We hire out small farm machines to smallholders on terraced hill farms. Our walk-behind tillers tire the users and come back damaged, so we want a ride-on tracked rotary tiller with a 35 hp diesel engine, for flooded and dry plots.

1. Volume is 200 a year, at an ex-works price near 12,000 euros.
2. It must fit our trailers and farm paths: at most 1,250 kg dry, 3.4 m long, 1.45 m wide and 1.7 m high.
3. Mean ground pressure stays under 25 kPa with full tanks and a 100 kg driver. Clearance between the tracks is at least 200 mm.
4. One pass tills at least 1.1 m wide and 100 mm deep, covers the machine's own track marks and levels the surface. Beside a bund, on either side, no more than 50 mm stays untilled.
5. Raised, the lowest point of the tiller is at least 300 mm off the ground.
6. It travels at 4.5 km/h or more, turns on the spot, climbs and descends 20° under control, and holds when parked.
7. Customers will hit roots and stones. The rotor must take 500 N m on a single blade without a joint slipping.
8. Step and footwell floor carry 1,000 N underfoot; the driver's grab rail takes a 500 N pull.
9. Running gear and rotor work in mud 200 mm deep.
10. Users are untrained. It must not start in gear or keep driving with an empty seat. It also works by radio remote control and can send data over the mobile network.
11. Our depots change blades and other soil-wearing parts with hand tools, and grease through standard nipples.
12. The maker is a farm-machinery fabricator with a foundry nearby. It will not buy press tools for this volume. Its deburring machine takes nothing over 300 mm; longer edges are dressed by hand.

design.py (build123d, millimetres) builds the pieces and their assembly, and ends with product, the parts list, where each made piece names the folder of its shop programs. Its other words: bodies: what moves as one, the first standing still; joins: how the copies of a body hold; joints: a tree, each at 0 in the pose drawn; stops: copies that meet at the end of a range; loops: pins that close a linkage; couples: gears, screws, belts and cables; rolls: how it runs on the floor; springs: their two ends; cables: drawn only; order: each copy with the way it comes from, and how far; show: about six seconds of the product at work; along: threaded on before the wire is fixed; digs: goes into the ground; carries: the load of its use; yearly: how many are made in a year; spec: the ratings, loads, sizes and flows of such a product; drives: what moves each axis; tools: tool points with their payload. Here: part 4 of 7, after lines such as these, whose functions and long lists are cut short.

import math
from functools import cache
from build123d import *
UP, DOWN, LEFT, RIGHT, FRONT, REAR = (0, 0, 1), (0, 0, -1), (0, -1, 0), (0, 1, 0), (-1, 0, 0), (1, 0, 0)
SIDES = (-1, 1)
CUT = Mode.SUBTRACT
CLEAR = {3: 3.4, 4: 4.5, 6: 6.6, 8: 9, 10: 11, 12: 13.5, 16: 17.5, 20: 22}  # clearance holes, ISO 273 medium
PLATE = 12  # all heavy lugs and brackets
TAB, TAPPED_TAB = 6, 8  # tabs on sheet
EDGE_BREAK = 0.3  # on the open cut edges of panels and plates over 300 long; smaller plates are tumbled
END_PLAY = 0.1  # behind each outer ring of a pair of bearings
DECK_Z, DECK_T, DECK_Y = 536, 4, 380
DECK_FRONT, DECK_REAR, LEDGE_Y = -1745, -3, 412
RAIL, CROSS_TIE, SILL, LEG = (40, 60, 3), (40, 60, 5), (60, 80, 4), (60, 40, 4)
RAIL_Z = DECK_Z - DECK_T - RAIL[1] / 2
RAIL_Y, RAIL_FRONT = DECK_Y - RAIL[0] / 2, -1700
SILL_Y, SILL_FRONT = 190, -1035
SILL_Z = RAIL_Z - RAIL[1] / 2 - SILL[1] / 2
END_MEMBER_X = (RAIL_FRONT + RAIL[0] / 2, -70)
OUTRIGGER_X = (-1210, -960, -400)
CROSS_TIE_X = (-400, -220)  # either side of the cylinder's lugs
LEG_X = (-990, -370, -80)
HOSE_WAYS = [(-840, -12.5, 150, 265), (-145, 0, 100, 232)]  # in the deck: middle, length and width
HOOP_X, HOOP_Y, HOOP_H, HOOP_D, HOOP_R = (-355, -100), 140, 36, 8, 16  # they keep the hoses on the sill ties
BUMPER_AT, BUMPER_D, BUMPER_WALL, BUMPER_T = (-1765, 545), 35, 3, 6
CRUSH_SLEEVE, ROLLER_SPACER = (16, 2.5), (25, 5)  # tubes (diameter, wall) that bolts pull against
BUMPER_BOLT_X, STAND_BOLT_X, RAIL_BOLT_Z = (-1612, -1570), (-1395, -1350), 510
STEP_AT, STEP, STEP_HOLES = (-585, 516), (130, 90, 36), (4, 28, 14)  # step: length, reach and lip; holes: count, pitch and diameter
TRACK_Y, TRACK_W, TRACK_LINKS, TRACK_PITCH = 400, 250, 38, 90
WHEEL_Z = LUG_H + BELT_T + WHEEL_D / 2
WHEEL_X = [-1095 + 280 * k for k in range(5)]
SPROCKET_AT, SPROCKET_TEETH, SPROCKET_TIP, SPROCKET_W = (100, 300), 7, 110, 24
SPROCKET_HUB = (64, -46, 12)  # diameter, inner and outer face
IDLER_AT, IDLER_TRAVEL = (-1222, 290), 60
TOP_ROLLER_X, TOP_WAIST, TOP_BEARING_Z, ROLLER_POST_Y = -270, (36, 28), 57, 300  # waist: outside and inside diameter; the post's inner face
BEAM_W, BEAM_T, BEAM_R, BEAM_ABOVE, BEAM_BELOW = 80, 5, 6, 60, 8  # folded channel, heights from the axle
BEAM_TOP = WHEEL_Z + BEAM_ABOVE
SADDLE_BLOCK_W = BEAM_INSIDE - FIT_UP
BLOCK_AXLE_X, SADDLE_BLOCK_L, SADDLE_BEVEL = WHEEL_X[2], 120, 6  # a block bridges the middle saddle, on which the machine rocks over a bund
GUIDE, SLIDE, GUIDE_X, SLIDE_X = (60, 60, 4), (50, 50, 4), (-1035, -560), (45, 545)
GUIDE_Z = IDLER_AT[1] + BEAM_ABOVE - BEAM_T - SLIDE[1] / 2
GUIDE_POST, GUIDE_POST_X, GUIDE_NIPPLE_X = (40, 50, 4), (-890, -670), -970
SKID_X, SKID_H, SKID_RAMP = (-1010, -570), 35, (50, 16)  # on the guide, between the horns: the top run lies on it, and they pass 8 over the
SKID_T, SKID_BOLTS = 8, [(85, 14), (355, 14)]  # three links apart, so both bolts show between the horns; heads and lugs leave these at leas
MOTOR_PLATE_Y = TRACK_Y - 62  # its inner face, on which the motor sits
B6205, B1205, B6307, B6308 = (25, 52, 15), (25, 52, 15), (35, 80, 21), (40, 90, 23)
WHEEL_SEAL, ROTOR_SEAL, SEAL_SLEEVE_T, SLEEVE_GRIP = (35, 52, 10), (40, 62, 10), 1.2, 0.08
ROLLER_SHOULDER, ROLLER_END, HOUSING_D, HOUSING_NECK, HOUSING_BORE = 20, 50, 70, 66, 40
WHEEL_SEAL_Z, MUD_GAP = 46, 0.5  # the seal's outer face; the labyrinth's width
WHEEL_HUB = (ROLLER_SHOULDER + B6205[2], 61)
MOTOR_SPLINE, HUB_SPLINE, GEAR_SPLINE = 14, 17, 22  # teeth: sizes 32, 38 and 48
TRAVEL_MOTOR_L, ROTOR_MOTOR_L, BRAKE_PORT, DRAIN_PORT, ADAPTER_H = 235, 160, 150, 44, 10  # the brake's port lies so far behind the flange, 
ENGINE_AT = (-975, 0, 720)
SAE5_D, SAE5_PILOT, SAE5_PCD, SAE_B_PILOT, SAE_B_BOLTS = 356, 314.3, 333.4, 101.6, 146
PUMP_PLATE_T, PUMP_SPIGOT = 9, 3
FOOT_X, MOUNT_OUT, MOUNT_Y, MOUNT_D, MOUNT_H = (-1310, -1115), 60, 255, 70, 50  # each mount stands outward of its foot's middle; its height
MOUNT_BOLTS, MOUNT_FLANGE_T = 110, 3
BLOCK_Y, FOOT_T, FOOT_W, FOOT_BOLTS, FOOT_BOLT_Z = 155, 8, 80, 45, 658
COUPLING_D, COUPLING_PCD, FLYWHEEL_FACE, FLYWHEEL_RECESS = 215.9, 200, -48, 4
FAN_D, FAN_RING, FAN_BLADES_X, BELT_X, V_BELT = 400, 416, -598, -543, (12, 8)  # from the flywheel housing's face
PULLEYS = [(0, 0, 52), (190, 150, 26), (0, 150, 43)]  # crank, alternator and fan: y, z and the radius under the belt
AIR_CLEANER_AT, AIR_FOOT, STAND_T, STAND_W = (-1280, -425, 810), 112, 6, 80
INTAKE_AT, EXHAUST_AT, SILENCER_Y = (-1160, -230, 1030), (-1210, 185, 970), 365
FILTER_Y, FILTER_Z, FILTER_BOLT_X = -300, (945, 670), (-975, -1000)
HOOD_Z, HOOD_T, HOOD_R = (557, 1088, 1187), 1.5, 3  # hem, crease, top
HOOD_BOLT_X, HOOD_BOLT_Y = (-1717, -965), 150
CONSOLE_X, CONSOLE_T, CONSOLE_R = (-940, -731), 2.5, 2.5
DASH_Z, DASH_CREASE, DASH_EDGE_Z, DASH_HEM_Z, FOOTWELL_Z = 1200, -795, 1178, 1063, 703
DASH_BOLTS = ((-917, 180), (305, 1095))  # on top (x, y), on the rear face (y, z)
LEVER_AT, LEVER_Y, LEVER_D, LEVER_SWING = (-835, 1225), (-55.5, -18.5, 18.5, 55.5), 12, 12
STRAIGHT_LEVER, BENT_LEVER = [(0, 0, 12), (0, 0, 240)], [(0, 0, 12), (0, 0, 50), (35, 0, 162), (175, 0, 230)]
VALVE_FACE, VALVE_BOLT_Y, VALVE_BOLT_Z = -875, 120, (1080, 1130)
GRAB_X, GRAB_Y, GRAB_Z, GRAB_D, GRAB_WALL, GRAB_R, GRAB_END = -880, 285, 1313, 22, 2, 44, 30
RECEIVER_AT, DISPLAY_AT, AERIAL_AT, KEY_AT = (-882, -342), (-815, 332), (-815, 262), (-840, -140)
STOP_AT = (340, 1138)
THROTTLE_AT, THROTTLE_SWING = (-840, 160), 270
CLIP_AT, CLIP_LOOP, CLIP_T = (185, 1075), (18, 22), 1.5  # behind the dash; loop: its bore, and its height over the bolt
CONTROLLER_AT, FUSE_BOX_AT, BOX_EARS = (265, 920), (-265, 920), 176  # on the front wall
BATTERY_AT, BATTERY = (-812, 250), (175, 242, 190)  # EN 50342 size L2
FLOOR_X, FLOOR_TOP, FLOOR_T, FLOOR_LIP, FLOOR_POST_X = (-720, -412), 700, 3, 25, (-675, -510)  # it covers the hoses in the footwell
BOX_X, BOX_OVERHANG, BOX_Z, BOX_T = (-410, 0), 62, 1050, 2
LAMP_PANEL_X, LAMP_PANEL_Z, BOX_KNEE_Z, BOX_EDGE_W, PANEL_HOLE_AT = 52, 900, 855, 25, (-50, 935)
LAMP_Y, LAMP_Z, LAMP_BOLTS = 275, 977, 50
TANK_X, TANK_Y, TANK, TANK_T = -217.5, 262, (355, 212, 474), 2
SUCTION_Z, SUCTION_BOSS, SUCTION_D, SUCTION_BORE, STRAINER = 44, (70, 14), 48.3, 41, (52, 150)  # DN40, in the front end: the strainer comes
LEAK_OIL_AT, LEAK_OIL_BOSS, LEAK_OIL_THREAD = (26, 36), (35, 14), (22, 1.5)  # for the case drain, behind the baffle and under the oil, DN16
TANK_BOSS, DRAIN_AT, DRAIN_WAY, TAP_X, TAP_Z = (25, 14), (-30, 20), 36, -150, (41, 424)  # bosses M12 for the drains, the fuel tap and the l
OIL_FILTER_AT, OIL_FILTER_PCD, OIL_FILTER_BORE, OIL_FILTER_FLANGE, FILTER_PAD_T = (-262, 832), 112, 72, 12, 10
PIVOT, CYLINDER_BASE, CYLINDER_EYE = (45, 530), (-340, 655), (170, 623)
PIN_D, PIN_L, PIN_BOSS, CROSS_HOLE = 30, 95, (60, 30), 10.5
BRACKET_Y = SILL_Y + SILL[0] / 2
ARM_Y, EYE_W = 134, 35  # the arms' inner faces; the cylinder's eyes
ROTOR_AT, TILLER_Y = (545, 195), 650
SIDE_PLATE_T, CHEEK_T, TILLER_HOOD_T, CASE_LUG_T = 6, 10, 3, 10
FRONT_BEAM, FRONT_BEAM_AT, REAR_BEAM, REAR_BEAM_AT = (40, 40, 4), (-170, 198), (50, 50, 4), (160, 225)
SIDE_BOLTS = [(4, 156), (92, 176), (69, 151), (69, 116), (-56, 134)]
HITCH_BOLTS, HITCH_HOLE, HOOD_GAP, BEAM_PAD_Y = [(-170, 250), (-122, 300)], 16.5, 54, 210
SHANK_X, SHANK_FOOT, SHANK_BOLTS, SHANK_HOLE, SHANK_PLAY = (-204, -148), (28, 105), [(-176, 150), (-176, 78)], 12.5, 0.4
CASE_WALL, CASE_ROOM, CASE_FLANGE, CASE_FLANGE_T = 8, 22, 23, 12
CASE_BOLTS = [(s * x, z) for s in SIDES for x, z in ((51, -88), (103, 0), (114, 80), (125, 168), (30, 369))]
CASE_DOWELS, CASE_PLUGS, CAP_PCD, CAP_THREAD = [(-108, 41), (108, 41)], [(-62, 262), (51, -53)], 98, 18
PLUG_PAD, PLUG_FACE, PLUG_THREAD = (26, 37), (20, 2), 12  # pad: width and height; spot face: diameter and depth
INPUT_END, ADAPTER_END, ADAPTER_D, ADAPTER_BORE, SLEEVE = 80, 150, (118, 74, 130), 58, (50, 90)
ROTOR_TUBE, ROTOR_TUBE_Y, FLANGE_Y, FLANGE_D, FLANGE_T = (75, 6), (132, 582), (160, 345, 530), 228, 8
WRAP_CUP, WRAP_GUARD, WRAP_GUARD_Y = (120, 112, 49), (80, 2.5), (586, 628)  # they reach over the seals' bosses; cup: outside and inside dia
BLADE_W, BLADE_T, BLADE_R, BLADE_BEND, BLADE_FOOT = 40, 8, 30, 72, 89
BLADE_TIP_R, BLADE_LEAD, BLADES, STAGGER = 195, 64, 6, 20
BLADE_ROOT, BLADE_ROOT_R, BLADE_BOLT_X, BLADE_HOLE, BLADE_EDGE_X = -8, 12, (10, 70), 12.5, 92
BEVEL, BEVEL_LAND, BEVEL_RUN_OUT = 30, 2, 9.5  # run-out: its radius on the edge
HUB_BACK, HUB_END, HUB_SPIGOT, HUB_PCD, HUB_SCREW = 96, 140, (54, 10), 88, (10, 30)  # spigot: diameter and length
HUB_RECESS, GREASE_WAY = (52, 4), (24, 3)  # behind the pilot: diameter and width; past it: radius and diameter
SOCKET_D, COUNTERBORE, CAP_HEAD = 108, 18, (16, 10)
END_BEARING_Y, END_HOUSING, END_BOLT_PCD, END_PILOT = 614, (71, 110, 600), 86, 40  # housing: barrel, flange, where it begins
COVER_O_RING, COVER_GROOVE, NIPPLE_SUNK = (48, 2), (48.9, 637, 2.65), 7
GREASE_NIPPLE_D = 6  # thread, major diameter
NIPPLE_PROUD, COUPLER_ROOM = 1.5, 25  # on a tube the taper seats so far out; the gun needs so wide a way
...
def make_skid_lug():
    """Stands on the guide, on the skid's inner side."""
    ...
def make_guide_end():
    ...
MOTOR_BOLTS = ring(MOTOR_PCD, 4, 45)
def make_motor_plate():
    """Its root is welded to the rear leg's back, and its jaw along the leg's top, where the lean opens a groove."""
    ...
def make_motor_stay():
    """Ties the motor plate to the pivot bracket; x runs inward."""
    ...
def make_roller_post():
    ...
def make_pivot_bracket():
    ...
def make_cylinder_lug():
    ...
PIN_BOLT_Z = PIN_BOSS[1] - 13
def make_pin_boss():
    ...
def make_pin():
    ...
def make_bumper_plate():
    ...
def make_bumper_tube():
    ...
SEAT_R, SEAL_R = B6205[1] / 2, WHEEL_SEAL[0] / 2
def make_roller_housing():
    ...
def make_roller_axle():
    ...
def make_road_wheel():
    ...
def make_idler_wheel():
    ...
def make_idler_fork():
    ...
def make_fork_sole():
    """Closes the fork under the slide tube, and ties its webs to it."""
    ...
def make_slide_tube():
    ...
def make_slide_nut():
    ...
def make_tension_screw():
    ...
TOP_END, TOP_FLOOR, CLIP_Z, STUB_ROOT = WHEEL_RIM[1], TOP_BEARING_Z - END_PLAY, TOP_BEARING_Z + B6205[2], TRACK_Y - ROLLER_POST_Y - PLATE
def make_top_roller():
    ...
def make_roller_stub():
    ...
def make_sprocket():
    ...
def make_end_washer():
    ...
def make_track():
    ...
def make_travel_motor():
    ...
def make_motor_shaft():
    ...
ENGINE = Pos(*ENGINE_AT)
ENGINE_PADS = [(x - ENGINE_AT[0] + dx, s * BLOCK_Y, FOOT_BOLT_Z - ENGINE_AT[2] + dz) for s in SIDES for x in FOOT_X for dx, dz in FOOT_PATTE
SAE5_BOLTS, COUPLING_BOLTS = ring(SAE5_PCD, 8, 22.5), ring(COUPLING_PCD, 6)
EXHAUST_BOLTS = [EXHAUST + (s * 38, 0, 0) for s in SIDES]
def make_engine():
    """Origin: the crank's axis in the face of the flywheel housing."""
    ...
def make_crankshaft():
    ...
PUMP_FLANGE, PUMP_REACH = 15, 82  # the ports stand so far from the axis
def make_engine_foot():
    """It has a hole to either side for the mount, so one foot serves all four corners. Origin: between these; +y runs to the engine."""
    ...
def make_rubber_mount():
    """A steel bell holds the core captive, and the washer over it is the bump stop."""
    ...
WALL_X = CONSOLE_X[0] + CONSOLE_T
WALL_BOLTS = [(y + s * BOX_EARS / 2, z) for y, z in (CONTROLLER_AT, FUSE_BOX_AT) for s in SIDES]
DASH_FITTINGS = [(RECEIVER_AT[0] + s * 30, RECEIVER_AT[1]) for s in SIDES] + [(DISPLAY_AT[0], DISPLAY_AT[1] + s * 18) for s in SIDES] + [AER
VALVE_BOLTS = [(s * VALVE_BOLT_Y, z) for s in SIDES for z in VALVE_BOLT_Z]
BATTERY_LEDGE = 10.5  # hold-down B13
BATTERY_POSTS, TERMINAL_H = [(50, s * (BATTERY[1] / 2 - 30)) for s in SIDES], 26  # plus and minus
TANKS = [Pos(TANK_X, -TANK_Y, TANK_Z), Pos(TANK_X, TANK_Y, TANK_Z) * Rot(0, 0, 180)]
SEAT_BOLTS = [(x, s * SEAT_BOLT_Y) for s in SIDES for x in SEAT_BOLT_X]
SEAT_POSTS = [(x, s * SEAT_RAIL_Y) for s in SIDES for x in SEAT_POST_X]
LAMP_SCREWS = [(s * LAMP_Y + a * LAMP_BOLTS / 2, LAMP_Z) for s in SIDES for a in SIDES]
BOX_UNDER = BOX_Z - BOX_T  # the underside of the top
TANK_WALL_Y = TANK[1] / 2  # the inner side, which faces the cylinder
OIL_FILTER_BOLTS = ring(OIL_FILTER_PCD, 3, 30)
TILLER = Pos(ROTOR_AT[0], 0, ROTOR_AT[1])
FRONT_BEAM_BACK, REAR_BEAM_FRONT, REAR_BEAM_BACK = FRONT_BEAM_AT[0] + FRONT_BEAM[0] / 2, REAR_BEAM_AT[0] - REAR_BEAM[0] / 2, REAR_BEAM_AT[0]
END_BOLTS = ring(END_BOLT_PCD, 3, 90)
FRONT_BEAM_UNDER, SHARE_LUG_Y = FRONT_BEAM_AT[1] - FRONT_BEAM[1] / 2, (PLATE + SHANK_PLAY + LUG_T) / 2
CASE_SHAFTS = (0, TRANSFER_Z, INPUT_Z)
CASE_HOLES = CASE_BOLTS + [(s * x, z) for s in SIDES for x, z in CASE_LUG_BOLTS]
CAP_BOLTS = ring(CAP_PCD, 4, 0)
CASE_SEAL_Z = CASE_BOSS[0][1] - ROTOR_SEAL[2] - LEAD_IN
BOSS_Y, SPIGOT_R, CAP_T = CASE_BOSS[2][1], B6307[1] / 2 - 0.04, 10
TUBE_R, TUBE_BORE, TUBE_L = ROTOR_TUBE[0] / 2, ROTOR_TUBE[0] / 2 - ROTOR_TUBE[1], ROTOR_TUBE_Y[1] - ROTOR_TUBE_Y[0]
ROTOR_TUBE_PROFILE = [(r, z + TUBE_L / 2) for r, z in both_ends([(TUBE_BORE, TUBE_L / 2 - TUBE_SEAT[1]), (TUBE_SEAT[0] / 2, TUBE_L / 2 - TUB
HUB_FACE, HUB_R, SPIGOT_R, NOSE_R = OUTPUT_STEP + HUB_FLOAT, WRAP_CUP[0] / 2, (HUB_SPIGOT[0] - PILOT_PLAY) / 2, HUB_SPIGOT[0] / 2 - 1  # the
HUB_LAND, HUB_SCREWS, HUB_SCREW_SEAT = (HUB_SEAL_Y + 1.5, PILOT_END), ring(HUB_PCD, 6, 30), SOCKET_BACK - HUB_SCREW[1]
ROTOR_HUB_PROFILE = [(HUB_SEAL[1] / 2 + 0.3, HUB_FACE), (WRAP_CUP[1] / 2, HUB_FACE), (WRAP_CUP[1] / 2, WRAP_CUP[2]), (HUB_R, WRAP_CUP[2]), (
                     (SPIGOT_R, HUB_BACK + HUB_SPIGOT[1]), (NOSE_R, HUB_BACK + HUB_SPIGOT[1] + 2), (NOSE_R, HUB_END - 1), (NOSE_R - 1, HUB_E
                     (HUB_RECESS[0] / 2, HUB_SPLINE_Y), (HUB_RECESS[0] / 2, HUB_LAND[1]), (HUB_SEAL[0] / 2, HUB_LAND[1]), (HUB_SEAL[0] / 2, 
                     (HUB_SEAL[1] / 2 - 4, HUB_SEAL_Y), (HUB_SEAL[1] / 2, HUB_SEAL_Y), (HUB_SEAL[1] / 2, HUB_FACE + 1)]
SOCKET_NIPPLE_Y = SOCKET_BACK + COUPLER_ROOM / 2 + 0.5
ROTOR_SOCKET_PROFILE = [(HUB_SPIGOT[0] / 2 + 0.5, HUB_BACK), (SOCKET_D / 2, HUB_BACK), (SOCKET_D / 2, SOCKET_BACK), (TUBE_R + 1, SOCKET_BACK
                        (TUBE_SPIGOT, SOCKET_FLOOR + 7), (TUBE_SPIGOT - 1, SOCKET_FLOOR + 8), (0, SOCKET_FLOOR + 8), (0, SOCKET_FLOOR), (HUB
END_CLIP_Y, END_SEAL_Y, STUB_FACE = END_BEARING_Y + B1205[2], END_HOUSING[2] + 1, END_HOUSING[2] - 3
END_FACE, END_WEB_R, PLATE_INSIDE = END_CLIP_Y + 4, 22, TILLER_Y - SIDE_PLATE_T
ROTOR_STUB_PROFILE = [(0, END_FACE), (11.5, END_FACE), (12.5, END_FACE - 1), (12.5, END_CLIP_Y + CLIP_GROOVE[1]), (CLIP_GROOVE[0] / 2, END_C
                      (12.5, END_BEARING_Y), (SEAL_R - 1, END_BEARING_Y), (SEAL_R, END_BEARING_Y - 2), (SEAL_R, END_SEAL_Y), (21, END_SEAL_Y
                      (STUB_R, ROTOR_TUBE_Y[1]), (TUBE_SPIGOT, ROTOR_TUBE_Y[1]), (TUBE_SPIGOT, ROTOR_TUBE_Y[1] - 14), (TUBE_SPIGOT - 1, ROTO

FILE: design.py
END_HOUSING_PROFILE = [(SEAT_R + 0.5, PLATE_INSIDE), (END_HOUSING[1] / 2, PLATE_INSIDE), (END_HOUSING[1] / 2, PLATE_INSIDE - PLATE), (END_HOUSING[0] / 2, PLATE_INSIDE - PLATE), (END_HOUSING[0] / 2, END_HOUSING[2]),
                       (SEAT_R + 0.5, END_HOUSING[2]), (SEAT_R, END_SEAL_Y), (SEAT_R, END_SEAL_Y + WHEEL_SEAL[2]), (END_WEB_R, END_SEAL_Y + WHEEL_SEAL[2]), (END_WEB_R, END_BEARING_Y), (SEAT_R, END_BEARING_Y), (SEAT_R, PLATE_INSIDE - 1.5)]
COVER_R, COVER_NOSE, COVER_FLOOR, END_NIPPLE_Y = SEAT_R - 0.04, END_CLIP_Y + END_PLAY, END_FACE + 2, TILLER_Y - NIPPLE_SUNK
END_COVER_PROFILE = [(0, END_NIPPLE_Y), (COUPLER_ROOM / 2, END_NIPPLE_Y), (COUPLER_ROOM / 2, TILLER_Y), (END_PILOT / 2 - 1, TILLER_Y), (END_PILOT / 2, TILLER_Y - 1), (END_PILOT / 2, PLATE_INSIDE), (COVER_R, PLATE_INSIDE),
                     (COVER_R, sum(COVER_GROOVE[1:])), (COVER_GROOVE[0] / 2, sum(COVER_GROOVE[1:])), (COVER_GROOVE[0] / 2, COVER_GROOVE[1]), (COVER_R, COVER_GROOVE[1]), (COVER_R, COVER_NOSE + 1), (COVER_R - 1, COVER_NOSE),
                     (END_WEB_R, COVER_NOSE), (END_WEB_R, COVER_FLOOR), (0, COVER_FLOOR)]


def make_rotor_hub():
    with BuildPart() as hub:
        turned(ROTOR_HUB_PROFILE)
        hub_spline(HUB_SPLINE)
        holes([(x, y, HUB_FACE) for x, y in HUB_SCREWS], UP, CLEAR[10], HUB_BACK - HUB_FACE)
        holes([(x, y, HUB_FACE) for x, y in HUB_SCREWS], UP, COUNTERBORE, HUB_SCREW_SEAT - HUB_FACE)
        holes([(GREASE_WAY[0], 0, HUB_LAND[0])], UP, GREASE_WAY[1], HUB_LAND[1] - HUB_LAND[0])
    return hub.part


def make_rotor_socket():
    with BuildPart() as socket:
        turned(ROTOR_SOCKET_PROFILE)
        holes([(x, y, HUB_BACK) for x, y in HUB_SCREWS], UP, HUB_SCREW[0], PLATE)
        holes([(0, 0, SOCKET_NIPPLE_Y)], REAR, GREASE_NIPPLE_D, TUBE_R)
    return socket.part


def make_rotor_tube():
    return round_piece(ROTOR_TUBE_PROFILE)


def make_wrap_guard():
    return tube_length(*WRAP_GUARD, WRAP_GUARD_Y[1] - WRAP_GUARD_Y[0])


def make_rotor_stub():
    return round_piece(ROTOR_STUB_PROFILE)


def make_end_housing():
    with BuildPart() as housing:
        turned(END_HOUSING_PROFILE)
        holes([(x, y, PLATE_INSIDE) for x, y in ring(END_BOLT_PCD, 3)], DOWN, 10, PLATE)
    return housing.part


def make_end_cover():
    """The side plate holds it in, and it holds the bearing's outer ring."""
    with BuildPart() as cover:
        turned(END_COVER_PROFILE)
        holes([(0, 0, COVER_FLOOR)], UP, GREASE_NIPPLE_D, END_NIPPLE_Y - COVER_FLOOR)
    return cover.part


def make_blade_flange():
    with BuildPart() as flange:
        with BuildSketch():
            Circle(FLANGE_D / 2)
            Circle(TUBE_R + 0.1, mode=CUT)
            with PolarLocations(0, BLADES):
                with Locations([(x, -BLADE_LEAD) for x in BLADE_BOLT_X]):
                    Circle(BLADE_HOLE / 2, mode=CUT)
        extrude(amount=FLANGE_T / 2, both=True)
    return flange.part


BLADE_CORNER = math.sqrt(BLADE_TIP_R ** 2 - (BLADE_LEAD + BLADE_W / 2) ** 2) - polar(BLADE_FOOT, BLADE_BEND)[0]
BLADE_SHANK = Rot(0, BLADE_BEND, 0) * Pos(-BLADE_CORNER, 0, 0)  # the flange's face in the blade: x runs along the shank
BEVEL_OFF = BEVEL_LAND + BEVEL_RUN_OUT  # the bevel is swept by a cone, whose axis runs so far from the blade's outer face


def blade_blank():
    """An L-blade whose foot lies on z = 0."""
    with BuildPart() as blank:
        extrude(folded([polar(BLADE_CORNER - BLADE_ROOT, 180 - BLADE_BEND), (0, 0), (BLADE_FOOT, 0)], BLADE_T, BLADE_R, Plane.XZ), BLADE_W / 2, both=True)
        fillet(blank.edges().group_by(Axis((0, 0, 0), Plane(BLADE_SHANK).x_dir))[0].sort_by(SortBy.LENGTH)[:2], BLADE_ROOT_R)
        holes([(BLADE_SHANK * Pos(x, 0, 0)).position for x in BLADE_BOLT_X], Plane(BLADE_SHANK).z_dir, BLADE_HOLE, BLADE_T)
    return blank.part


def bevel_path(side):
    """The cone's way along the leading edge: down the shank, round the bend and off the foot."""
    y, corner = side * BLADE_W / 2, BEVEL_OFF * math.tan(math.radians(BLADE_BEND / 2))
    return bent([(BLADE_SHANK * Pos(BLADE_EDGE_X, y, BEVEL_OFF)).position, (corner, y, BEVEL_OFF), (BLADE_FOOT + BEVEL_OFF, y, BEVEL_OFF)], BLADE_R + BLADE_T - BEVEL_OFF)


def blade(side):
    swept = Face(bevel_path(side).offset_2d(BEVEL_RUN_OUT))
    with BuildPart() as piece:
        add(blade_blank())
        extrude(swept if swept.normal_at().Y * side < 0 else -swept, BLADE_W / 3, taper=BEVEL, mode=CUT)
    return piece.part


def make_left_blade():
    return blade(1)


def make_right_blade():
    return blade(-1)


# ---------------------------------------------------------------- flap; origin: its hinge, x down the sheet

def swung(point, centre, angle):
    """Where a point (x, z) goes when it turns about centre."""
    return tuple(Vector(*centre) + (Vector(*point) - Vector(*centre)).rotate(Axis.Z, angle))[:2]


FLAP = TILLER * Pos(FLAP_AT[0], 0, FLAP_AT[1]) * Rot(0, 90 - FLAP_LEAN, 0)
ROD_FOOT, ROD_HEAD = (FLAP * Pos(ROD_PIN[0], 0, ROD_PIN[1])).position, (TILLER * Pos(TRUNNION_AT[0], 0, TRUNNION_AT[1])).position
ROD_WAY, ROD_SPAN = tuple((ROD_HEAD - ROD_FOOT).normalized()), (ROD_HEAD - ROD_FOOT).length
RODS = [toward(ROD_FOOT + (0, s * ROD_Y, 0), ROD_WAY, RIGHT) for s in SIDES]
WASHER_10, WASHER_12 = (10.5, 20, 2), (13, 24, 2.5)
SPRING_L = ROD_SPAN - TRUNNION[0] / 2 - WASHER_12[2] - ROD_EYE[2]
ROD_STROKE = ROD_SPAN - math.dist((ROD_HEAD.X, ROD_HEAD.Z), swung((ROD_FOOT.X, ROD_FOOT.Z), (FLAP.position.X, FLAP.position.Z), FLAP_RANGE))
ROD_STOP_L = round(SPRING_L - ROD_STROKE - 0.05, 1)
HANGER_DY, ROD_LUG_DY, TRUNNION_DY = KNUCKLE[1] / 2 + 0.5 + LUG_T / 2, ROD_EYE[0] / 2 + 0.5 + LUG_T / 2, TRUNNION[1] / 2 - 1 - LUG_T / 2
TRUNNION_PROFILE = both_ends([(0, TRUNNION[1] / 2), (TRUNNION[0] / 2 - 1, TRUNNION[1] / 2), (TRUNNION[0] / 2, TRUNNION[1] / 2 - 1)])
ROD_EYE_PROFILE = [(0, -ROD_EYE[1]), (ROD_EYE[0] / 2 - 3, -ROD_EYE[1]), (ROD_EYE[0] / 2, 3 - ROD_EYE[1]), (ROD_EYE[0] / 2, ROD_EYE[2]), (0, ROD_EYE[2])]
ROD_DEPTH, ROD_HOLE = 15, 12.5


def make_flap(edge_break=EDGE_BREAK):
    lip = polar(FLAP_LIP, 60)
    with BuildPart() as flap:
        extrude(folded([(KNUCKLE[0] / 2, -FLAP_T / 2), (FLAP_L, -FLAP_T / 2), (FLAP_L + lip[0], lip[1])], FLAP_T, 8, Plane.XZ), FLAP_Y, both=True)
        for y in (s * BEAM_PAD_Y + a * (KNUCKLE[1] / 2 + 17) for s in SIDES for a in SIDES):  # room for the hangers and their bolts
            block((0, 20), (y - 18, y + 18), (-5, 5), mode=CUT)
        break_edges(flap, edge_break)
    return flap.part


def make_knuckle():
    return tube_length(KNUCKLE[0], (KNUCKLE[0] - KNUCKLE_BORE) / 2, KNUCKLE[1])


def make_hinge_sleeve():
    return tube_length(*EYE_SLEEVE, KNUCKLE[1] + 1)


def make_flap_hanger():
    under = REAR_BEAM_AT[1] - REAR_BEAM[1] / 2 - FLAP_AT[1]
    with BuildPart() as hanger:
        flat([(-34, under), (-17, -17, 14), (17, -17, 14), (17, under, 6)], LUG_T)
        cross_holes([(0, 0)], 12.5)
    return hanger.part


def make_rod_lug():
    x, z = ROD_PIN
    with BuildPart() as lug:
        flat([(x - 75, FLAP_T / 2), (x + 42, FLAP_T / 2), (x + 15, z + 15, 13), (x - 15, z + 15, 14), (x - 24, 14, 15), (x - 75, 7)], LUG_T)  # its long foot spreads the stop's load into the sheet
        cross_holes([ROD_PIN], 12.5)
    return lug.part


def make_trunnion_lug():
    root, z = REAR_BEAM_BACK - TRUNNION_AT[0], REAR_BEAM_AT[1] - TRUNNION_AT[1]
    with BuildPart() as lug:
        flat([(root, z - 19), (22, -24, 20), (22, 22, 20), (-15, 22, 20), (root, z + 19)], LUG_T)
        cross_holes([(0, 0)], TRUNNION[0] + 0.4)
    return lug.part


def make_trunnion():
    with BuildPart() as trunnion:
        turned(TRUNNION_PROFILE)
        holes([(-TRUNNION[0] / 2, 0, 0)], REAR, ROD_HOLE, TRUNNION[0])
    return trunnion.part


def make_rod_eye():
    with BuildPart() as eye:
        turned(ROD_EYE_PROFILE)
        tapped([(0, 0, ROD_EYE[2])], DOWN, 12, ROD_DEPTH + 3)
        holes([(-ROD_EYE[0] / 2, 0, 0)], REAR, EYE_SLEEVE[0] + 0.5, ROD_EYE[0])
    return eye.part


def make_eye_sleeve():
    return tube_length(*EYE_SLEEVE, ROD_EYE[0] + 1)


def make_flap_rod():
    return round_piece([(0, 0), (6, 0), (6, -ROD_L), (0, -ROD_L)])


def make_flap_spring():
    return tube_length(SPRING_D, SPRING_WIRE, SPRING_L)


def make_rod_stop():
    return tube_length(*ROD_STOP, ROD_STOP_L)


# ---------------------------------------------------------------- leveller; origin: its top tube, x down its slope

LEVELLER = Pos(LEVELLER_AT[0], 0, LEVELLER_AT[1]) * Rot(0, LEVELLER_SLOPE, 0)
LEVELLER_HINGE = (LEVELLER * Pos(LEVELLER_PIVOT[0], 0, LEVELLER_PIVOT[1])).position
BAR_START = TILLER * toward((REAR_BEAM_BACK, 0, BAR_Z), REAR)
BOW_PATH = [(BOW_L / 2, -BOW_Y, 0), (0, -BOW_Y, 0), (0, BOW_Y, 0), (BOW_L / 2, BOW_Y, 0)]
BOARD_UNDER = BOW_D / 2 + LUG_T
BOARD_TOP = BOARD_UNDER + FLAP_T + BOARD_BAR[1]
STAY_PIN_X, BOARD_FRONT = STAY_X[1] - 14, BOARD_BAR_X - BOARD_BAR[0] / 2
HEAD_Y, LEVELLER_SLEEVE_L = (BAR_D + PLATE) / 2, BAR_D + 2 * PLATE + 1
STAY_L, STAY_THREAD = STAY_X[1] - STAY_X[0], 100
STAY_PROFILE = [(0, STAY_L), (STAY_D / 2 - 2, STAY_L), (STAY_D / 2, STAY_L - 2), (STAY_D / 2, 1), (STAY_D / 2 - 1, 0), (0, 0)]


def make_post():
    return box_length(REAR_BEAM, POST_H)


def make_post_cap():
    with BuildPart() as cap:
        with BuildSketch():
            RectangleRounded(REAR_BEAM[0] - 4, REAR_BEAM[1] - 4, 4)
            Circle(2.5, mode=CUT)
        extrude(amount=DECK_T)
    return cap.part


def make_leveller_bar():
    return tube_length(BAR_D, BAR_WALL, BAR_L)


def make_leveller_head():
    """Origin: the leveller's hinge. The jaw's two horns stop the top tube."""
    x, z = (BAR_START * Pos(0, 0, BAR_L - HEAD_LAP)).position.X - LEVELLER_HINGE.X, BAR_START.position.Z - LEVELLER_HINGE.Z
    down = math.degrees(math.atan2(LEVELLER_AT[1] - LEVELLER_HINGE.Z, LEVELLER_AT[0] - LEVELLER_HINGE.X))
    reach, up = math.hypot(*LEVELLER_PIVOT), down + LEVELLER_RANGE
    horn = lambda angle, r, aside: tuple(Vector(*polar(r, angle)) + Vector(*polar(aside, angle + 90)))[:2]
    jaw = [(*horn(down, reach + 14, -BOW_D / 2), 2), (*horn(down, reach - 22, -BOW_D / 2), 4), (*horn(up, reach - 22, BOW_D / 2), 4), (*horn(up, reach + 14, BOW_D / 2), 2), (*horn(up, reach + 14, BOW_D / 2 + 18), 6)]
    with BuildPart() as head:
        flat([(x, z + BAR_D / 2, 6), (x, z - BAR_D / 2, 6), (-42, z - BAR_D / 2, 10), (-32, -80, 8), *jaw, (20, 28, 22), (-24, 28, 22), (-40, z + BAR_D / 2, 10)], PLATE)
        cross_holes([(0, 0)], LEVELLER_SLEEVE[0] + 0.5)
    return head.part


def make_leveller_sleeve():
    return tube_length(*LEVELLER_SLEEVE, LEVELLER_SLEEVE_L)


def make_bow():
    with BuildPart() as bow:
        pipe(BOW_PATH, BOW_R, BOW_D, BOW_D - 2 * BOW_WALL)
    return bow.part


def make_leveller_hanger():
    with BuildPart() as hanger:
        extrude(wrapped([(0, 0, 26), (*LEVELLER_PIVOT, 30)], 0, Plane.XZ), LUG_T / 2, both=True)
        cross_holes([LEVELLER_PIVOT], 16.3)
        away = math.degrees(math.atan2(-LEVELLER_PIVOT[1], -LEVELLER_PIVOT[0]))
        with BuildSketch(Plane.XZ):
            with Locations(polar(20, away)):
                SlotCenterToCenter(40, BOW_D + 0.2, rotation=away)
        extrude(amount=LUG_T, both=True, mode=CUT)
    return hanger.part


def make_stay_bracket():
    """Lies across a leg: x runs to the stay."""
    reach = math.hypot(STAY_Y - BOW_Y, STAY_OFF)
    with BuildPart() as bracket:
        with BuildSketch():
            add(outline([(0, -24, 2), (reach + 24, -24, 14), (reach + 24, 24, 14), (0, 24, 2)]))
            Circle(BOW_D / 2 + 0.1, mode=CUT)
            with Locations((reach, 0)):
                Circle(CLEAR[20] / 2, mode=CUT)
        extrude(amount=LUG_T / 2, both=True)
    return bracket.part


def make_stay():
    with BuildPart() as stay:
        turned(STAY_PROFILE)
        holes([(-STAY_D / 2, 0, STAY_X[1] - STAY_PIN_X)], REAR, CROSS_HOLE, STAY_D)
    return stay.part


def make_stay_lug():
    with BuildPart() as lug:
        flat([(BOARD_FRONT, STAY_OFF - 10), (BOARD_FRONT, STAY_OFF + 21), (STAY_PIN_X - 15, STAY_OFF + 16, 12), (STAY_PIN_X - 15, STAY_OFF - 15, 12)], TAB)
        cross_holes([(STAY_PIN_X, STAY_OFF)], CLEAR[10])
    return lug.part


def make_board_link():
    with BuildPart() as link:
        with BuildSketch():
            add(outline([(BOW_L - 18, -55, 6), (BOARD_BAR_X + 40, -55, 10), (BOARD_BAR_X + 40, 55, 10), (BOW_L - 18, 55, 6)]))
            with Locations((BOARD_BAR_X, 0)):
                SlotOverall(45, CLEAR[10], mode=CUT)
        extrude(amount=LUG_T)
    return link.part


def make_board_bar():
    with BuildPart() as bar:
        extrude(box_section(BOARD_BAR), 2 * TILLER_Y)
        holes([(0, -BOARD_BAR[1] / 2, TILLER_Y)], RIGHT, CRUSH_SLEEVE[0], BOARD_BAR[1])
    return bar.part


def make_levelling_board(edge_break=EDGE_BREAK):
    lip = polar(BOARD_LIP, LEVELLER_SLOPE)
    with BuildPart() as board:
        extrude(folded([(BOARD_FRONT + 2, 0), (BOARD_END, 0), (BOARD_END + lip[0], lip[1])], FLAP_T, 8, Plane.XZ), TILLER_Y, both=True)
        holes([(BOARD_BAR_X, 0, 0)], UP, CLEAR[10], FLAP_T)
        break_edges(board, edge_break)
    return board.part


def make_board_rib():
    back, sheet = BOARD_FRONT + BOARD_BAR[0], BOARD_UNDER + FLAP_T
    with BuildPart() as rib:
        flat([(back, sheet), (BOARD_END - 8, sheet), (BOARD_END - 8, sheet + 8, 3), (back, BOARD_TOP - 4)], RIB_T)
    return rib.part


# ---------------------------------------------------------------- places of the copies; left before right

along_x = lambda x, y, z: toward((x, y, z), REAR)
along_y = lambda x, y, z: toward((x, y, z), RIGHT)
TURNED_OVER = Rot(180, 0, 0)
both_ways = lambda place, z=0: [place * way * Pos(0, 0, z) for way in (TURNED_OVER, Location())]

LEGS = [toward((x, s * TRACK_Y, BEAM_TOP), (0, -s * math.sin(math.radians(LEG_LEAN)), math.cos(math.radians(LEG_LEAN))), (-s, 0, 0)) for s in SIDES for x in LEG_X]
ROLLERS = [toward((x, s * TRACK_Y, WHEEL_Z), RIGHT, UP) for s in SIDES for x in WHEEL_X] + [toward((IDLER_AT[0], s * TRACK_Y, IDLER_AT[1]), RIGHT, UP) for s in SIDES]
ROLLER_SPACERS = [roller * toward((HOUSING_D / 2, 0, 0), REAR) for roller in ROLLERS if not math.isclose(roller.position.X, BLOCK_AXLE_X)]
ROLLER_ENDS = [end for roller in ROLLERS for end in both_ways(roller)]
ROAD_WHEELS = 4 * len(WHEEL_X)
TOP_ROLLERS = outward(TOP_ROLLER_AT[0], TRACK_Y, TOP_ROLLER_AT[1])
SPROCKETS = outward(SPROCKET_AT[0], TRACK_Y, SPROCKET_AT[1], UP)
TENSION_SCREWS = [along_x(GUIDE_X[1], s * TRACK_Y, GUIDE_Z) for s in SIDES]
CASE_HALVES = [TILLER * toward((0, 0, 0), (0, s, 0), (-s, 0, 0)) for s in SIDES]
OUTPUT, TRANSFER, INPUT = (TILLER * toward((0, 0, z), RIGHT, UP) for z in CASE_SHAFTS)
ADAPTER, ROTOR_ENDS = INPUT * TURNED_OVER, both_ways(OUTPUT)
MOTORS = [*outward(SPROCKET_AT[0], MOTOR_PLATE_Y, SPROCKET_AT[1], UP), INPUT * Pos(0, 0, -ADAPTER_END)]

ELBOWS = [MOTORS[2] * toward((62, s * 24, 36 - ROTOR_MOTOR_L), REAR, UP) for s in SIDES]
FLANGES = [OUTPUT * Pos(0, 0, s * y) * Rot(0, 0, STAGGER * k + 360 / BLADES * (s < 0)) for s in SIDES for k, y in enumerate(FLANGE_Y)]
BLADE_SEATS = [[flange * Rot(0, 0, 360 / BLADES * (2 * n + (s < 0))) * Rot(180 * (s < 0), 0, 0) * Pos(0, -s * BLADE_LEAD, FLANGE_T / 2) for flange in FLANGES for n in range(BLADES // 2)] for s in SIDES]
BEARINGS_6205 = [*(end * Pos(0, 0, ROLLER_SHOULDER) for end in ROLLER_ENDS), *(end for roller in TOP_ROLLERS for end in both_ways(roller, TOP_BEARING_Z))]
SEALS_35 = [*(end * Pos(0, 0, WHEEL_SEAL_Z) * TURNED_OVER for end in ROLLER_ENDS), *(end * Pos(0, 0, END_SEAL_Y) for end in ROTOR_ENDS), *(roller * Pos(0, 0, 1 - TOP_END) for roller in TOP_ROLLERS)]
SEALS_40 = [end * TURNED_OVER for end in both_ways(OUTPUT, CASE_SEAL_Z + ROTOR_SEAL[2])]
NIPPLES = [*outward(GUIDE_NIPPLE_X, TRACK_Y + GUIDE[0] / 2 + NIPPLE_PROUD, GUIDE_Z), *(end * toward((TUBE_R + NIPPLE_PROUD, 0, SOCKET_NIPPLE_Y), REAR) for end in ROTOR_ENDS), *both_ways(OUTPUT, END_NIPPLE_Y)]
BEARINGS_6307 = both_ways(TRANSFER, CASE_ROOM) + both_ways(INPUT, CASE_ROOM)
PINS = [*outward(PIVOT[0], BRACKET_Y + PLATE, PIVOT[1], UP), *(toward((x, -LUG_Y - PLATE / 2, z), LEFT, UP) for x, z in (CYLINDER_BASE, CYLINDER_EYE))]
CYLINDER_L = math.dist(CYLINDER_BASE, CYLINDER_EYE)
CYLINDER = Pos(CYLINDER_BASE[0], 0, CYLINDER_BASE[1]) * Rot(0, math.degrees(math.asin((CYLINDER_BASE[1] - CYLINDER_EYE[1]) / CYLINDER_L)), 0)
PUMP = ENGINE * Pos(PUMP_PLATE_T, 0, 0)
FEET = [Pos(x, s * MOUNT_Y, DECK_Z + MOUNT_H) * Rot(0, 0, 180 * (s > 0)) for s in SIDES for x in FOOT_X]
ALTERNATOR, FAN = (ENGINE * toward((BELT_X, y, z), FRONT) for y, z, _ in PULLEYS[1:])
LEVERS = [Pos(LEVER_AT[0], y, LEVER_AT[1]) for y in LEVER_Y]
LEVER_PATHS = (STRAIGHT_LEVER, BENT_LEVER, BENT_LEVER, STRAIGHT_LEVER)
GRIPS = [place * toward(path[-1], tuple(Vector(path[-1]) - Vector(path[-2])), RIGHT) for place, path in zip(LEVERS, LEVER_PATHS)]
CONTROLLER, FUSE_BOX = along_x(WALL_X, *CONTROLLER_AT), along_x(WALL_X, *FUSE_BOX_AT)
SWITCHES = [along_x(CONSOLE_X[1], *STOP_AT), Pos(*KEY_AT, DASH_Z), Pos(*THROTTLE_AT, DASH_Z)]
CLIPS = [toward((CONSOLE_X[1] - CONSOLE_T, s * CLIP_AT[0], CLIP_AT[1]), FRONT, UP) for s in SIDES]
LAMPS = [along_x(LAMP_PANEL_X, s * LAMP_Y, LAMP_Z) for s in SIDES]
SEAT, FILTER_FACE = Pos(0, 0, BOX_Z), FILTER_Y - TAPPED_TAB / 2
SUCTION, LEAK_OIL = TANKS[0] * toward((-TANK[0] / 2, 0, SUCTION_Z), FRONT), TANKS[0] * toward((LEAK_OIL_AT[0], TANK_WALL_Y, LEAK_OIL_AT[1]), RIGHT, FRONT)
STRAINER_SEAT, LEAK_OIL_SEAT = SUCTION * Pos(0, 0, SUCTION_BOSS[1]), LEAK_OIL * Pos(0, 0, LEAK_OIL_BOSS[1])
TANK_BOSSES = [*(tank * Pos(*DRAIN_AT, 0) * TURNED_OVER for tank in TANKS), *(TANKS[1] * toward((TAP_X, TANK_WALL_Y, z), RIGHT, tail) for z, tail in zip(TAP_Z, (REAR, DOWN)))]
*DRAIN_PLUGS, FUEL_TAP, LEAK_OFF = (boss * Pos(0, 0, TANK_BOSS[1]) for boss in TANK_BOSSES)
TERMINALS = [Pos(BATTERY_AT[0] + x, BATTERY_AT[1] + y, DECK_Z + BATTERY[2] - 18) for x, y in BATTERY_POSTS]
HOSE_CLIPS = [Pos(*AIR_CLEANER_AT) * toward((22, 0, 0), REAR, LEFT), toward((INTAKE_AT[0], INTAKE_AT[1] + 10, INTAKE_AT[2]), RIGHT, DOWN)]
GRAB_FEET = [(GRAB_X, s * GRAB_Y) for s in SIDES]
FILTER_PAD = along_x(TANK_X + TANK[0] / 2, *OIL_FILTER_AT)
OIL_FILTER = FILTER_PAD * Pos(0, 0, FILTER_PAD_T)
TRUNNIONS = [rod * toward((0, 0, ROD_SPAN), REAR, UP) for rod in RODS]
STAYS = [LEVELLER * toward((STAY_X[1], s * STAY_Y, STAY_OFF), FRONT) for s in SIDES]
STAY_BRACKETS = [LEVELLER * toward((STAY_BRACKET_X, s * BOW_Y, 0), REAR, (0, s * (STAY_Y - BOW_Y), STAY_OFF)) for s in SIDES]
PLUGS = [half * Pos(x, y, PLUG_PAD[1] - PLUG_FACE[1]) * Rot(0, 0, 90) for half in CASE_HALVES for x, y in CASE_PLUGS]

up_at = lambda points, z: [Pos(x, y, z) for x, y in points]
down_at = lambda points, z: [Pos(x, y, z) * TURNED_OVER for x, y in points]
on = lambda places, points, z: [place * Pos(x, y, z) for place in places for x, y in points]
each_side = lambda points, y, frame=Location(): [frame * toward((x, s * y, z), (0, s, 0)) for s in SIDES for x, z in points]
WELD_NUT, LOCK_NUT, STEEL_NUT = "weld", "lock", "steel"

# Bolted joints: thread, length, the places of the heads, the nut (None: a tapped hole) and the grip. Class 8.8; blades and hitch have 10.9, with all-metal lock nuts of class 10.
# Threads without a lock nut are set with threadlocker, which also seals the roller housings' holes
BOLTED = {
    "bumper": (10, 60, each_side([(x, RAIL_BOLT_Z) for x in BUMPER_BOLT_X], DECK_Y + BUMPER_T), LOCK_NUT, BUMPER_T + RAIL[0]),
    "skids": (8, 16, each_side([(SKID_X[0] + x, GUIDE_Z + GUIDE[1] / 2 + z) for x, z in SKID_BOLTS], TRACK_Y + SKID_T / 2), None, 0),
    "rollers": (12, 40, [roller * toward((BEAM_ABOVE, 0, 0), REAR) for roller in ROLLERS[:-2]], None, 0),
    "idlers": (12, 40, [roller * toward((BEAM_ABOVE, 0, 0), REAR) for roller in ROLLERS[-2:]], None, 0),
    "travel motors": (12, 30, on(MOTORS[:2], MOTOR_BOLTS, PLATE), None, 0),
    "sprockets": (10, 30, on(SPROCKETS, [(0, 0)], SPROCKET_HUB[2] + TAB), None, 0),
    "top rollers": (12, 30, [roller * Pos(0, 0, -STUB_ROOT - PLATE) * TURNED_OVER for roller in TOP_ROLLERS], None, 0),
    "mounts": (10, 20, up_at(MOUNT_FEET, DECK_Z + MOUNT_FLANGE_T), LOCK_NUT, MOUNT_FLANGE_T + DECK_T),
    "feet on mounts": (12, 30, up_at(ENGINE_FEET, DECK_Z + MOUNT_H + FOOT_T), None, 0),
    "feet on engine": (10, 25, [ENGINE * toward((x, y + math.copysign(FOOT_T, y), z), (0, y, 0)) for x, y, z in ENGINE_PADS], None, 0),
    "coupling": (8, 20, on([along_x(*ENGINE_AT)], COUPLING_BOLTS, FLYWHEEL_FACE + 8), None, 0),
    "pump plate": (10, 25, on([along_x(*ENGINE_AT)], SAE5_BOLTS, PUMP_PLATE_T), None, 0),
    "pump": (12, 30, on([along_x(*ENGINE_AT)], ring(SAE_B_BOLTS, 2), PUMP_PLATE_T + PUMP_FLANGE), None, 0),
    "radiator": (8, 16, up_at(RADIATOR_FEET, DECK_Z + 4), WELD_NUT, 4 + DECK_T),
    "air stand": (10, 60, [toward((x, -DECK_Y - STAND_T, RAIL_BOLT_Z), LEFT) for x in STAND_BOLT_X], LOCK_NUT, STAND_T + RAIL[0]),
    "air cleaner": (8, 20, down_at([(x, AIR_CLEANER_AT[1]) for x in STAND_BOLT_X], AIR_CLEANER_AT[2] - AIR_FOOT - STAND_T), None, 0),
    "silencer": (8, 20, [ENGINE * along_y(at.X, at.Y + 8, at.Z) for at in EXHAUST_BOLTS], None, 0),
    "fuel filters": (8, 16, [toward((x, FILTER_FACE - 8, z), LEFT) for z in FILTER_Z for x in FILTER_BOLT_X], None, 0),
    "hood front": (8, 16, down_at(HOOD_FEET, DECK_Z - DECK_T), WELD_NUT, DECK_T + HOOD_T),
    "hood rear": (8, 16, up_at([(HOOD_BOLT_X[1], s * HOOD_BOLT_Y) for s in SIDES], HOOD_Z[2]), None, 0),
    "console": (8, 16, up_at(CONSOLE_FEET, DECK_Z + CONSOLE_T), WELD_NUT, CONSOLE_T + DECK_T),
    "valve": (8, 25, [along_x(VALVE_FACE + 12, y, z) for y, z in VALVE_BOLTS], WELD_NUT, 12 + CONSOLE_T),
    "wall boxes": (8, 16, [along_x(WALL_X + 4, y, z) for y, z in WALL_BOLTS], WELD_NUT, 4 + CONSOLE_T),
    "dash top": (8, 16, up_at([(DASH_BOLTS[0][0], s * DASH_BOLTS[0][1]) for s in SIDES], DASH_Z), WELD_NUT, 2 * CONSOLE_T),
    "dash rear": (8, 16, [along_x(CONSOLE_X[1], s * DASH_BOLTS[1][0], DASH_BOLTS[1][1]) for s in SIDES], None, 0),
    "dash fittings": (8, 16, down_at(DASH_FITTINGS, DASH_Z - CONSOLE_T), None, 0),
    "clips": (8, 16, [clip * Pos(0, 0, -CONSOLE_T) * TURNED_OVER for clip in CLIPS], LOCK_NUT, CONSOLE_T + CLIP_T),
    "floor": (8, 16, up_at(FLOOR_POSTS, FLOOR_TOP), None, 0),
    "grab rail": (8, 20, down_at(GRAB_FEET, DASH_Z - CONSOLE_T - TAB), None, 0),
    "battery": (8, 30, up_at(BATTERY_FEET, DECK_Z + BATTERY_LEDGE + 5.5), WELD_NUT, BATTERY_LEDGE + 5.5 + DECK_T),
    "tanks": (10, 16, down_at(TANK_FEET, DECK_Z - DECK_T - WASHER_10[2]), None, 0),
    "oil filter": (8, 20, on([FILTER_PAD], OIL_FILTER_BOLTS, FILTER_PAD_T + OIL_FILTER_FLANGE), None, 0),
    "box front": (8, 16, up_at(BOX_FRONT_FEET, DECK_Z + BOX_T), WELD_NUT, BOX_T + DECK_T),
    "box rear": (8, 20, up_at(BOX_REAR_FEET, DECK_Z + TAB), WELD_NUT, TAB + DECK_T),
    "seat": (8, 16, down_at(SEAT_BOLTS + SEAT_POSTS, BOX_UNDER), None, 0),
    "lamps": (8, 16, [toward((LAMP_PANEL_X - BOX_T, y, z), FRONT) for y, z in LAMP_SCREWS], None, 0),
    "pivot pins": (10, 80, [pin * toward((PIN_BOSS[0] / 2 - 0.5, 0, PIN_BOLT_Z), REAR) for pin in PINS[:2]], LOCK_NUT, PIN_BOSS[0] - 1),
    "base pin": (10, 80, [PINS[2] * toward((PIN_BOSS[0] / 2 - 0.5, 0, PIN_BOLT_Z), REAR)], LOCK_NUT, PIN_BOSS[0] - 1),
    "eye pin": (10, 80, [PINS[3] * toward((PIN_BOSS[0] / 2 - 0.5, 0, PIN_BOLT_Z), REAR)], LOCK_NUT, PIN_BOSS[0] - 1),
    "hitch": (16, 50, each_side(HITCH_BOLTS, ARM_Y + 2 * PLATE, TILLER), STEEL_NUT, 2 * PLATE),
    "side plates": (10, 16, each_side(SIDE_BOLTS + END_BOLTS, TILLER_Y, TILLER), None, 0),
    "case": (10, 40, on(CASE_HALVES[:1], CASE_BOLTS, CASE_FLANGE_T), LOCK_NUT, 2 * CASE_FLANGE_T),
    "case lugs": (10, 50, on(CASE_HALVES[:1], CASE_HOLES[len(CASE_BOLTS):], CASE_FLANGE_T), LOCK_NUT, 2 * CASE_FLANGE_T + CASE_LUG_T),
    "bearing cap": (8, 25, on([INPUT], CAP_BOLTS, BOSS_Y + CAP_T), None, 0),
    "adapter": (8, 25, on([ADAPTER], CAP_BOLTS, BOSS_Y + CAP_T), None, 0),
    "rotor motor": (12, 30, on(MOTORS[2:], MOTOR_BOLTS, 14), None, 0),
    "share": (12, 45, [TILLER * toward((x, -SHARE_LUG_Y - LUG_T / 2, z), LEFT) for x, z in SHANK_BOLTS], LOCK_NUT, 2 * SHARE_LUG_Y + LUG_T),
    "blades": (12, 35, on(BLADE_SEATS[0] + BLADE_SEATS[1], [(x, 0) for x in BLADE_BOLT_X], BLADE_T), STEEL_NUT, BLADE_T + FLANGE_T),
    "flap": (12, 100, [TILLER * toward((FLAP_AT[0], s * (BEAM_PAD_Y + HANGER_DY + LUG_T / 2), FLAP_AT[1]), (0, s, 0)) for s in SIDES], LOCK_NUT, 2 * HANGER_DY + LUG_T),
    "rod eyes": (12, 65, each_side([ROD_PIN], ROD_Y + ROD_LUG_DY + LUG_T / 2, FLAP), LOCK_NUT, 2 * ROD_LUG_DY + LUG_T),
    "leveller": (16, 110, [LEVELLER * toward((LEVELLER_PIVOT[0], -LEVELLER_SLEEVE_L / 2 - LUG_T, LEVELLER_PIVOT[1]), LEFT)], LOCK_NUT, LEVELLER_SLEEVE_L + 2 * LUG_T),
    "stays": (10, 40, each_side([(STAY_PIN_X, STAY_OFF)], STAY_Y + STAY_D / 2 + TAB, LEVELLER), LOCK_NUT, STAY_D + TAB),
    "board link": (10, 65, [LEVELLER * Pos(BOARD_BAR_X, 0, BOARD_TOP)], LOCK_NUT, BOARD_TOP - BOW_D / 2),
}

# Every bolt and nut by its name: the joint that it belongs to, and its place.
FASTENERS = {}
for joint, (d, length, heads, nut, grip) in BOLTED.items():
    FASTENERS.setdefault(f"Bolt M{d}x{length}", []).extend((joint, head) for head in heads)
    if nut:
        FASTENERS.setdefault(f"{nut.capitalize()} nut M{d}", []).extend((joint + " nuts", head * Pos(0, 0, -grip) * TURNED_OVER) for head in heads)
FASTENERS["Lock nut M20"] = [("wheel nuts", end * Pos(0, 0, WHEEL_HUB[1])) for end in ROLLER_ENDS]
FASTENERS["Lock nut M16"] += [("tension nuts", screw * Pos(0, 0, PLATE)) for screw in TENSION_SCREWS]
FASTENERS["Lock nut M12"] += [("rod nuts", rod * Pos(0, 0, ROD_SPAN + TRUNNION[0] / 2 + WASHER_12[2])) for rod in RODS]
FASTENERS["Nut M20"] = [(name, stay * Pos(0, 0, STAY_X[1] - STAY_BRACKET_X + s * LUG_T / 2 - HEXAGON[20][2] * (s < 0))) for s, name in zip(SIDES, ("lower stay nuts", "upper stay nuts")) for stay in STAYS]


def at(places, piece):
    return [place * piece for place in places]


def bolts(d, length):
    return at([place for _, place in FASTENERS[f"Bolt M{d}x{length}"]], make_bolt(d, length))


def nuts(name, piece):
    return at([place for _, place in FASTENERS[name]], piece)


if __name__ == "__main__":
    assembly = Compound(children=[
        Pos(0, 0, DECK_Z) * make_deck(),  # Deck-1
        *at([along_x(RAIL_FRONT, s * RAIL_Y, RAIL_Z) for s in SIDES], make_outer_rail()),  # Outer rail
        Pos(STEP_AT[0], -DECK_Y, STEP_AT[1]) * make_step(),  # Step-1
        *at([*each_side([(x, RAIL_BOLT_Z) for x in BUMPER_BOLT_X + STAND_BOLT_X], DECK_Y - RAIL[0]), LEVELLER * Pos(BOARD_BAR_X, 0, BOARD_TOP - BOARD_BAR[1])], make_crush_sleeve()),  # Crush sleeve
        *at([along_x(END_MEMBER_X[0] + RAIL[0] / 2, s * SILL_Y, RAIL_Z) for s in SIDES], make_inner_rail()),  # Inner rail
        *at([along_y(x, -END_MEMBER_L / 2, RAIL_Z) for x in END_MEMBER_X], make_end_member()),  # End member
        *at([toward((x, s * (SILL_Y + RAIL[0] / 2), RAIL_Z), (0, s, 0)) for s in SIDES for x in OUTRIGGER_X], make_outrigger()),  # Outrigger
        *at([along_y(x, -CROSS_TIE_L / 2, RAIL_Z) for x in CROSS_TIE_X], make_cross_tie()),  # Cross tie
        *at([along_x(SILL_FRONT, s * SILL_Y, SILL_Z) for s in SIDES], make_sill()),  # Sill
        *at([along_y(x, -SILL_TIE_L / 2, SILL_TIE_Z) for x in LEG_X], make_sill_tie()),  # Sill tie
        *at([Pos(x, 0, SILL_TIE_Z + LEG[1] / 2) for x in HOOP_X], make_hose_hoop()),  # Hose hoop
        *at([toward((x, s * RAIL_Y, RAIL_Z), way) for x, way in ((RAIL_FRONT, FRONT), (DECK_REAR, REAR)) for s in SIDES], box_plug(RAIL)),  # Rail plug
        *at([toward((x, s * SILL_Y, SILL_Z), way) for x, way in ((SILL_FRONT, FRONT), (0, REAR)) for s in SIDES], box_plug(SILL)),  # Sill plug
        Pos(*HOSE_WAYS[0][:2], DECK_Z) * edge_trim(HOSE_WAYS[0][2:], DECK_T),  # Front deck trim-1
        Pos(*HOSE_WAYS[1][:2], DECK_Z) * edge_trim(HOSE_WAYS[1][2:], DECK_T),  # Rear deck trim-1
        *at(LEGS, make_leg()),  # Leg
        *at(pair(WHEEL_X[0], TRACK_Y, WHEEL_Z), make_track_beam()),  # Track beam
        *at([Pos(x, s * TRACK_Y, BEAM_TOP) for s in SIDES for x in GUIDE_POST_X], make_guide_post()),  # Guide post
        *at([toward((GUIDE_X[0], s * TRACK_Y, GUIDE_Z), REAR, (0, s, 0)) for s in SIDES], make_guide_tube()),  # Guide tube
        *at(pair(SKID_X[0], TRACK_Y, GUIDE_Z + GUIDE[1] / 2), make_track_skid()),  # Track skid
        *at([Pos(SKID_X[0] + x, s * (TRACK_Y - (SKID_T + TAPPED_TAB) / 2), GUIDE_Z + GUIDE[1] / 2) for s in SIDES for x, _ in SKID_BOLTS], make_skid_lug()),  # Skid lug
        *at(TENSION_SCREWS, make_guide_end()),  # Guide end
        *at(pair(SPROCKET_AT[0], MOTOR_PLATE_Y + PLATE / 2, SPROCKET_AT[1]), make_motor_plate()),  # Motor plate
        *at([toward((PLATE / 2, s * MOTOR_PLATE_Y, SPROCKET_AT[1]), UP, (0, -s, 0)) for s in SIDES], make_motor_stay()),  # Motor stay
        *at(pair(TOP_ROLLER_AT[0], ROLLER_POST_Y + PLATE / 2, TOP_ROLLER_AT[1]), make_roller_post()),  # Roller post
        *at(pair(PIVOT[0], BRACKET_Y + PLATE / 2, PIVOT[1]), make_pivot_bracket()),  # Pivot bracket
        *at(pair(CYLINDER_BASE[0], LUG_Y, CYLINDER_BASE[1]), make_cylinder_lug()),  # Cylinder lug
        *at(PINS, make_pin_boss()),  # Pin boss
        *at(PINS, make_pin()),  # Pin
        *at(pair(BUMPER_AT[0], DECK_Y + BUMPER_T / 2, BUMPER_AT[1]), make_bumper_plate()),  # Bumper plate
        along_y(BUMPER_AT[0], -DECK_Y, BUMPER_AT[1]) * make_bumper_tube(),  # Bumper tube-1

        *at(ROLLER_SPACERS, make_roller_spacer()),  # Roller spacer
        *at([toward((BLOCK_AXLE_X, s * TRACK_Y - SADDLE_BLOCK_W / 2, BEAM_TOP - BEAM_T - ROLLER_SPACER_L / 2), RIGHT, UP) for s in SIDES], make_saddle_block()),  # Saddle block
        *at(ROLLERS, make_roller_housing()),  # Roller housing
        *at(ROLLERS, make_roller_axle()),  # Roller axle

        *at(BEARINGS_6205, make_inner_ring(B6205)),  # Bearing 6205 inner
        *at(BEARINGS_6205, make_outer_ring(B6205)),  # Bearing 6205 outer
        *at(SEALS_35, make_seal(WHEEL_SEAL)),  # Seal 35
        *at(SEALS_35, make_seal_sleeve(WHEEL_SEAL)),  # Seal 35 sleeve
        *at(ROLLER_ENDS[:ROAD_WHEELS], make_road_wheel()),  # Road wheel
        *at(ROLLER_ENDS[ROAD_WHEELS:], make_idler_wheel()),  # Idler wheel
        *at(pair(IDLER_AT[0], TRACK_Y, IDLER_AT[1]), make_idler_fork()),  # Idler fork
        *at(pair(IDLER_AT[0] + SLIDE_X[0], TRACK_Y, GUIDE_Z - SLIDE[1] / 2), make_fork_sole()),  # Fork sole
        *at([along_x(IDLER_AT[0] + SLIDE_X[0], s * TRACK_Y, GUIDE_Z) for s in SIDES], make_slide_tube()),  # Slide tube
        *at([along_x(IDLER_AT[0] + SLIDE_X[1], s * TRACK_Y, GUIDE_Z) for s in SIDES], make_slide_nut()),  # Slide nut
        *at(TENSION_SCREWS, make_tension_screw()),  # Tension screw
        *at(TOP_ROLLERS, make_top_roller()),  # Top roller
        *at(TOP_ROLLERS, make_roller_stub()),  # Roller stub
        *at(on(TOP_ROLLERS, [(0, 0)], CLIP_Z) + both_ways(OUTPUT, END_CLIP_Y), make_circlip()),  # Circlip
        *at(on(TOP_ROLLERS, [(0, 0)], TOP_END), make_sealing_cap()),  # Sealing cap
        *at(MOTORS[:2], make_travel_motor()),  # Travel motor
        *at(MOTORS[:2], make_motor_shaft()),  # Travel motor shaft
        *at(SPROCKETS, make_sprocket()),  # Sprocket
        *at(on(SPROCKETS, [(0, 0)], SPROCKET_HUB[2]), make_end_washer()),  # End washer
        *at(pair(0, TRACK_Y, 0), make_track()),  # Track

        *at(up_at(ENGINE_FEET, DECK_Z), make_rubber_mount()),  # Rubber mount
        *at(FEET, make_engine_foot()),  # Engine foot
        ENGINE * make_engine(),  # Engine-1
        ENGINE * make_crankshaft(),  # Crankshaft-1
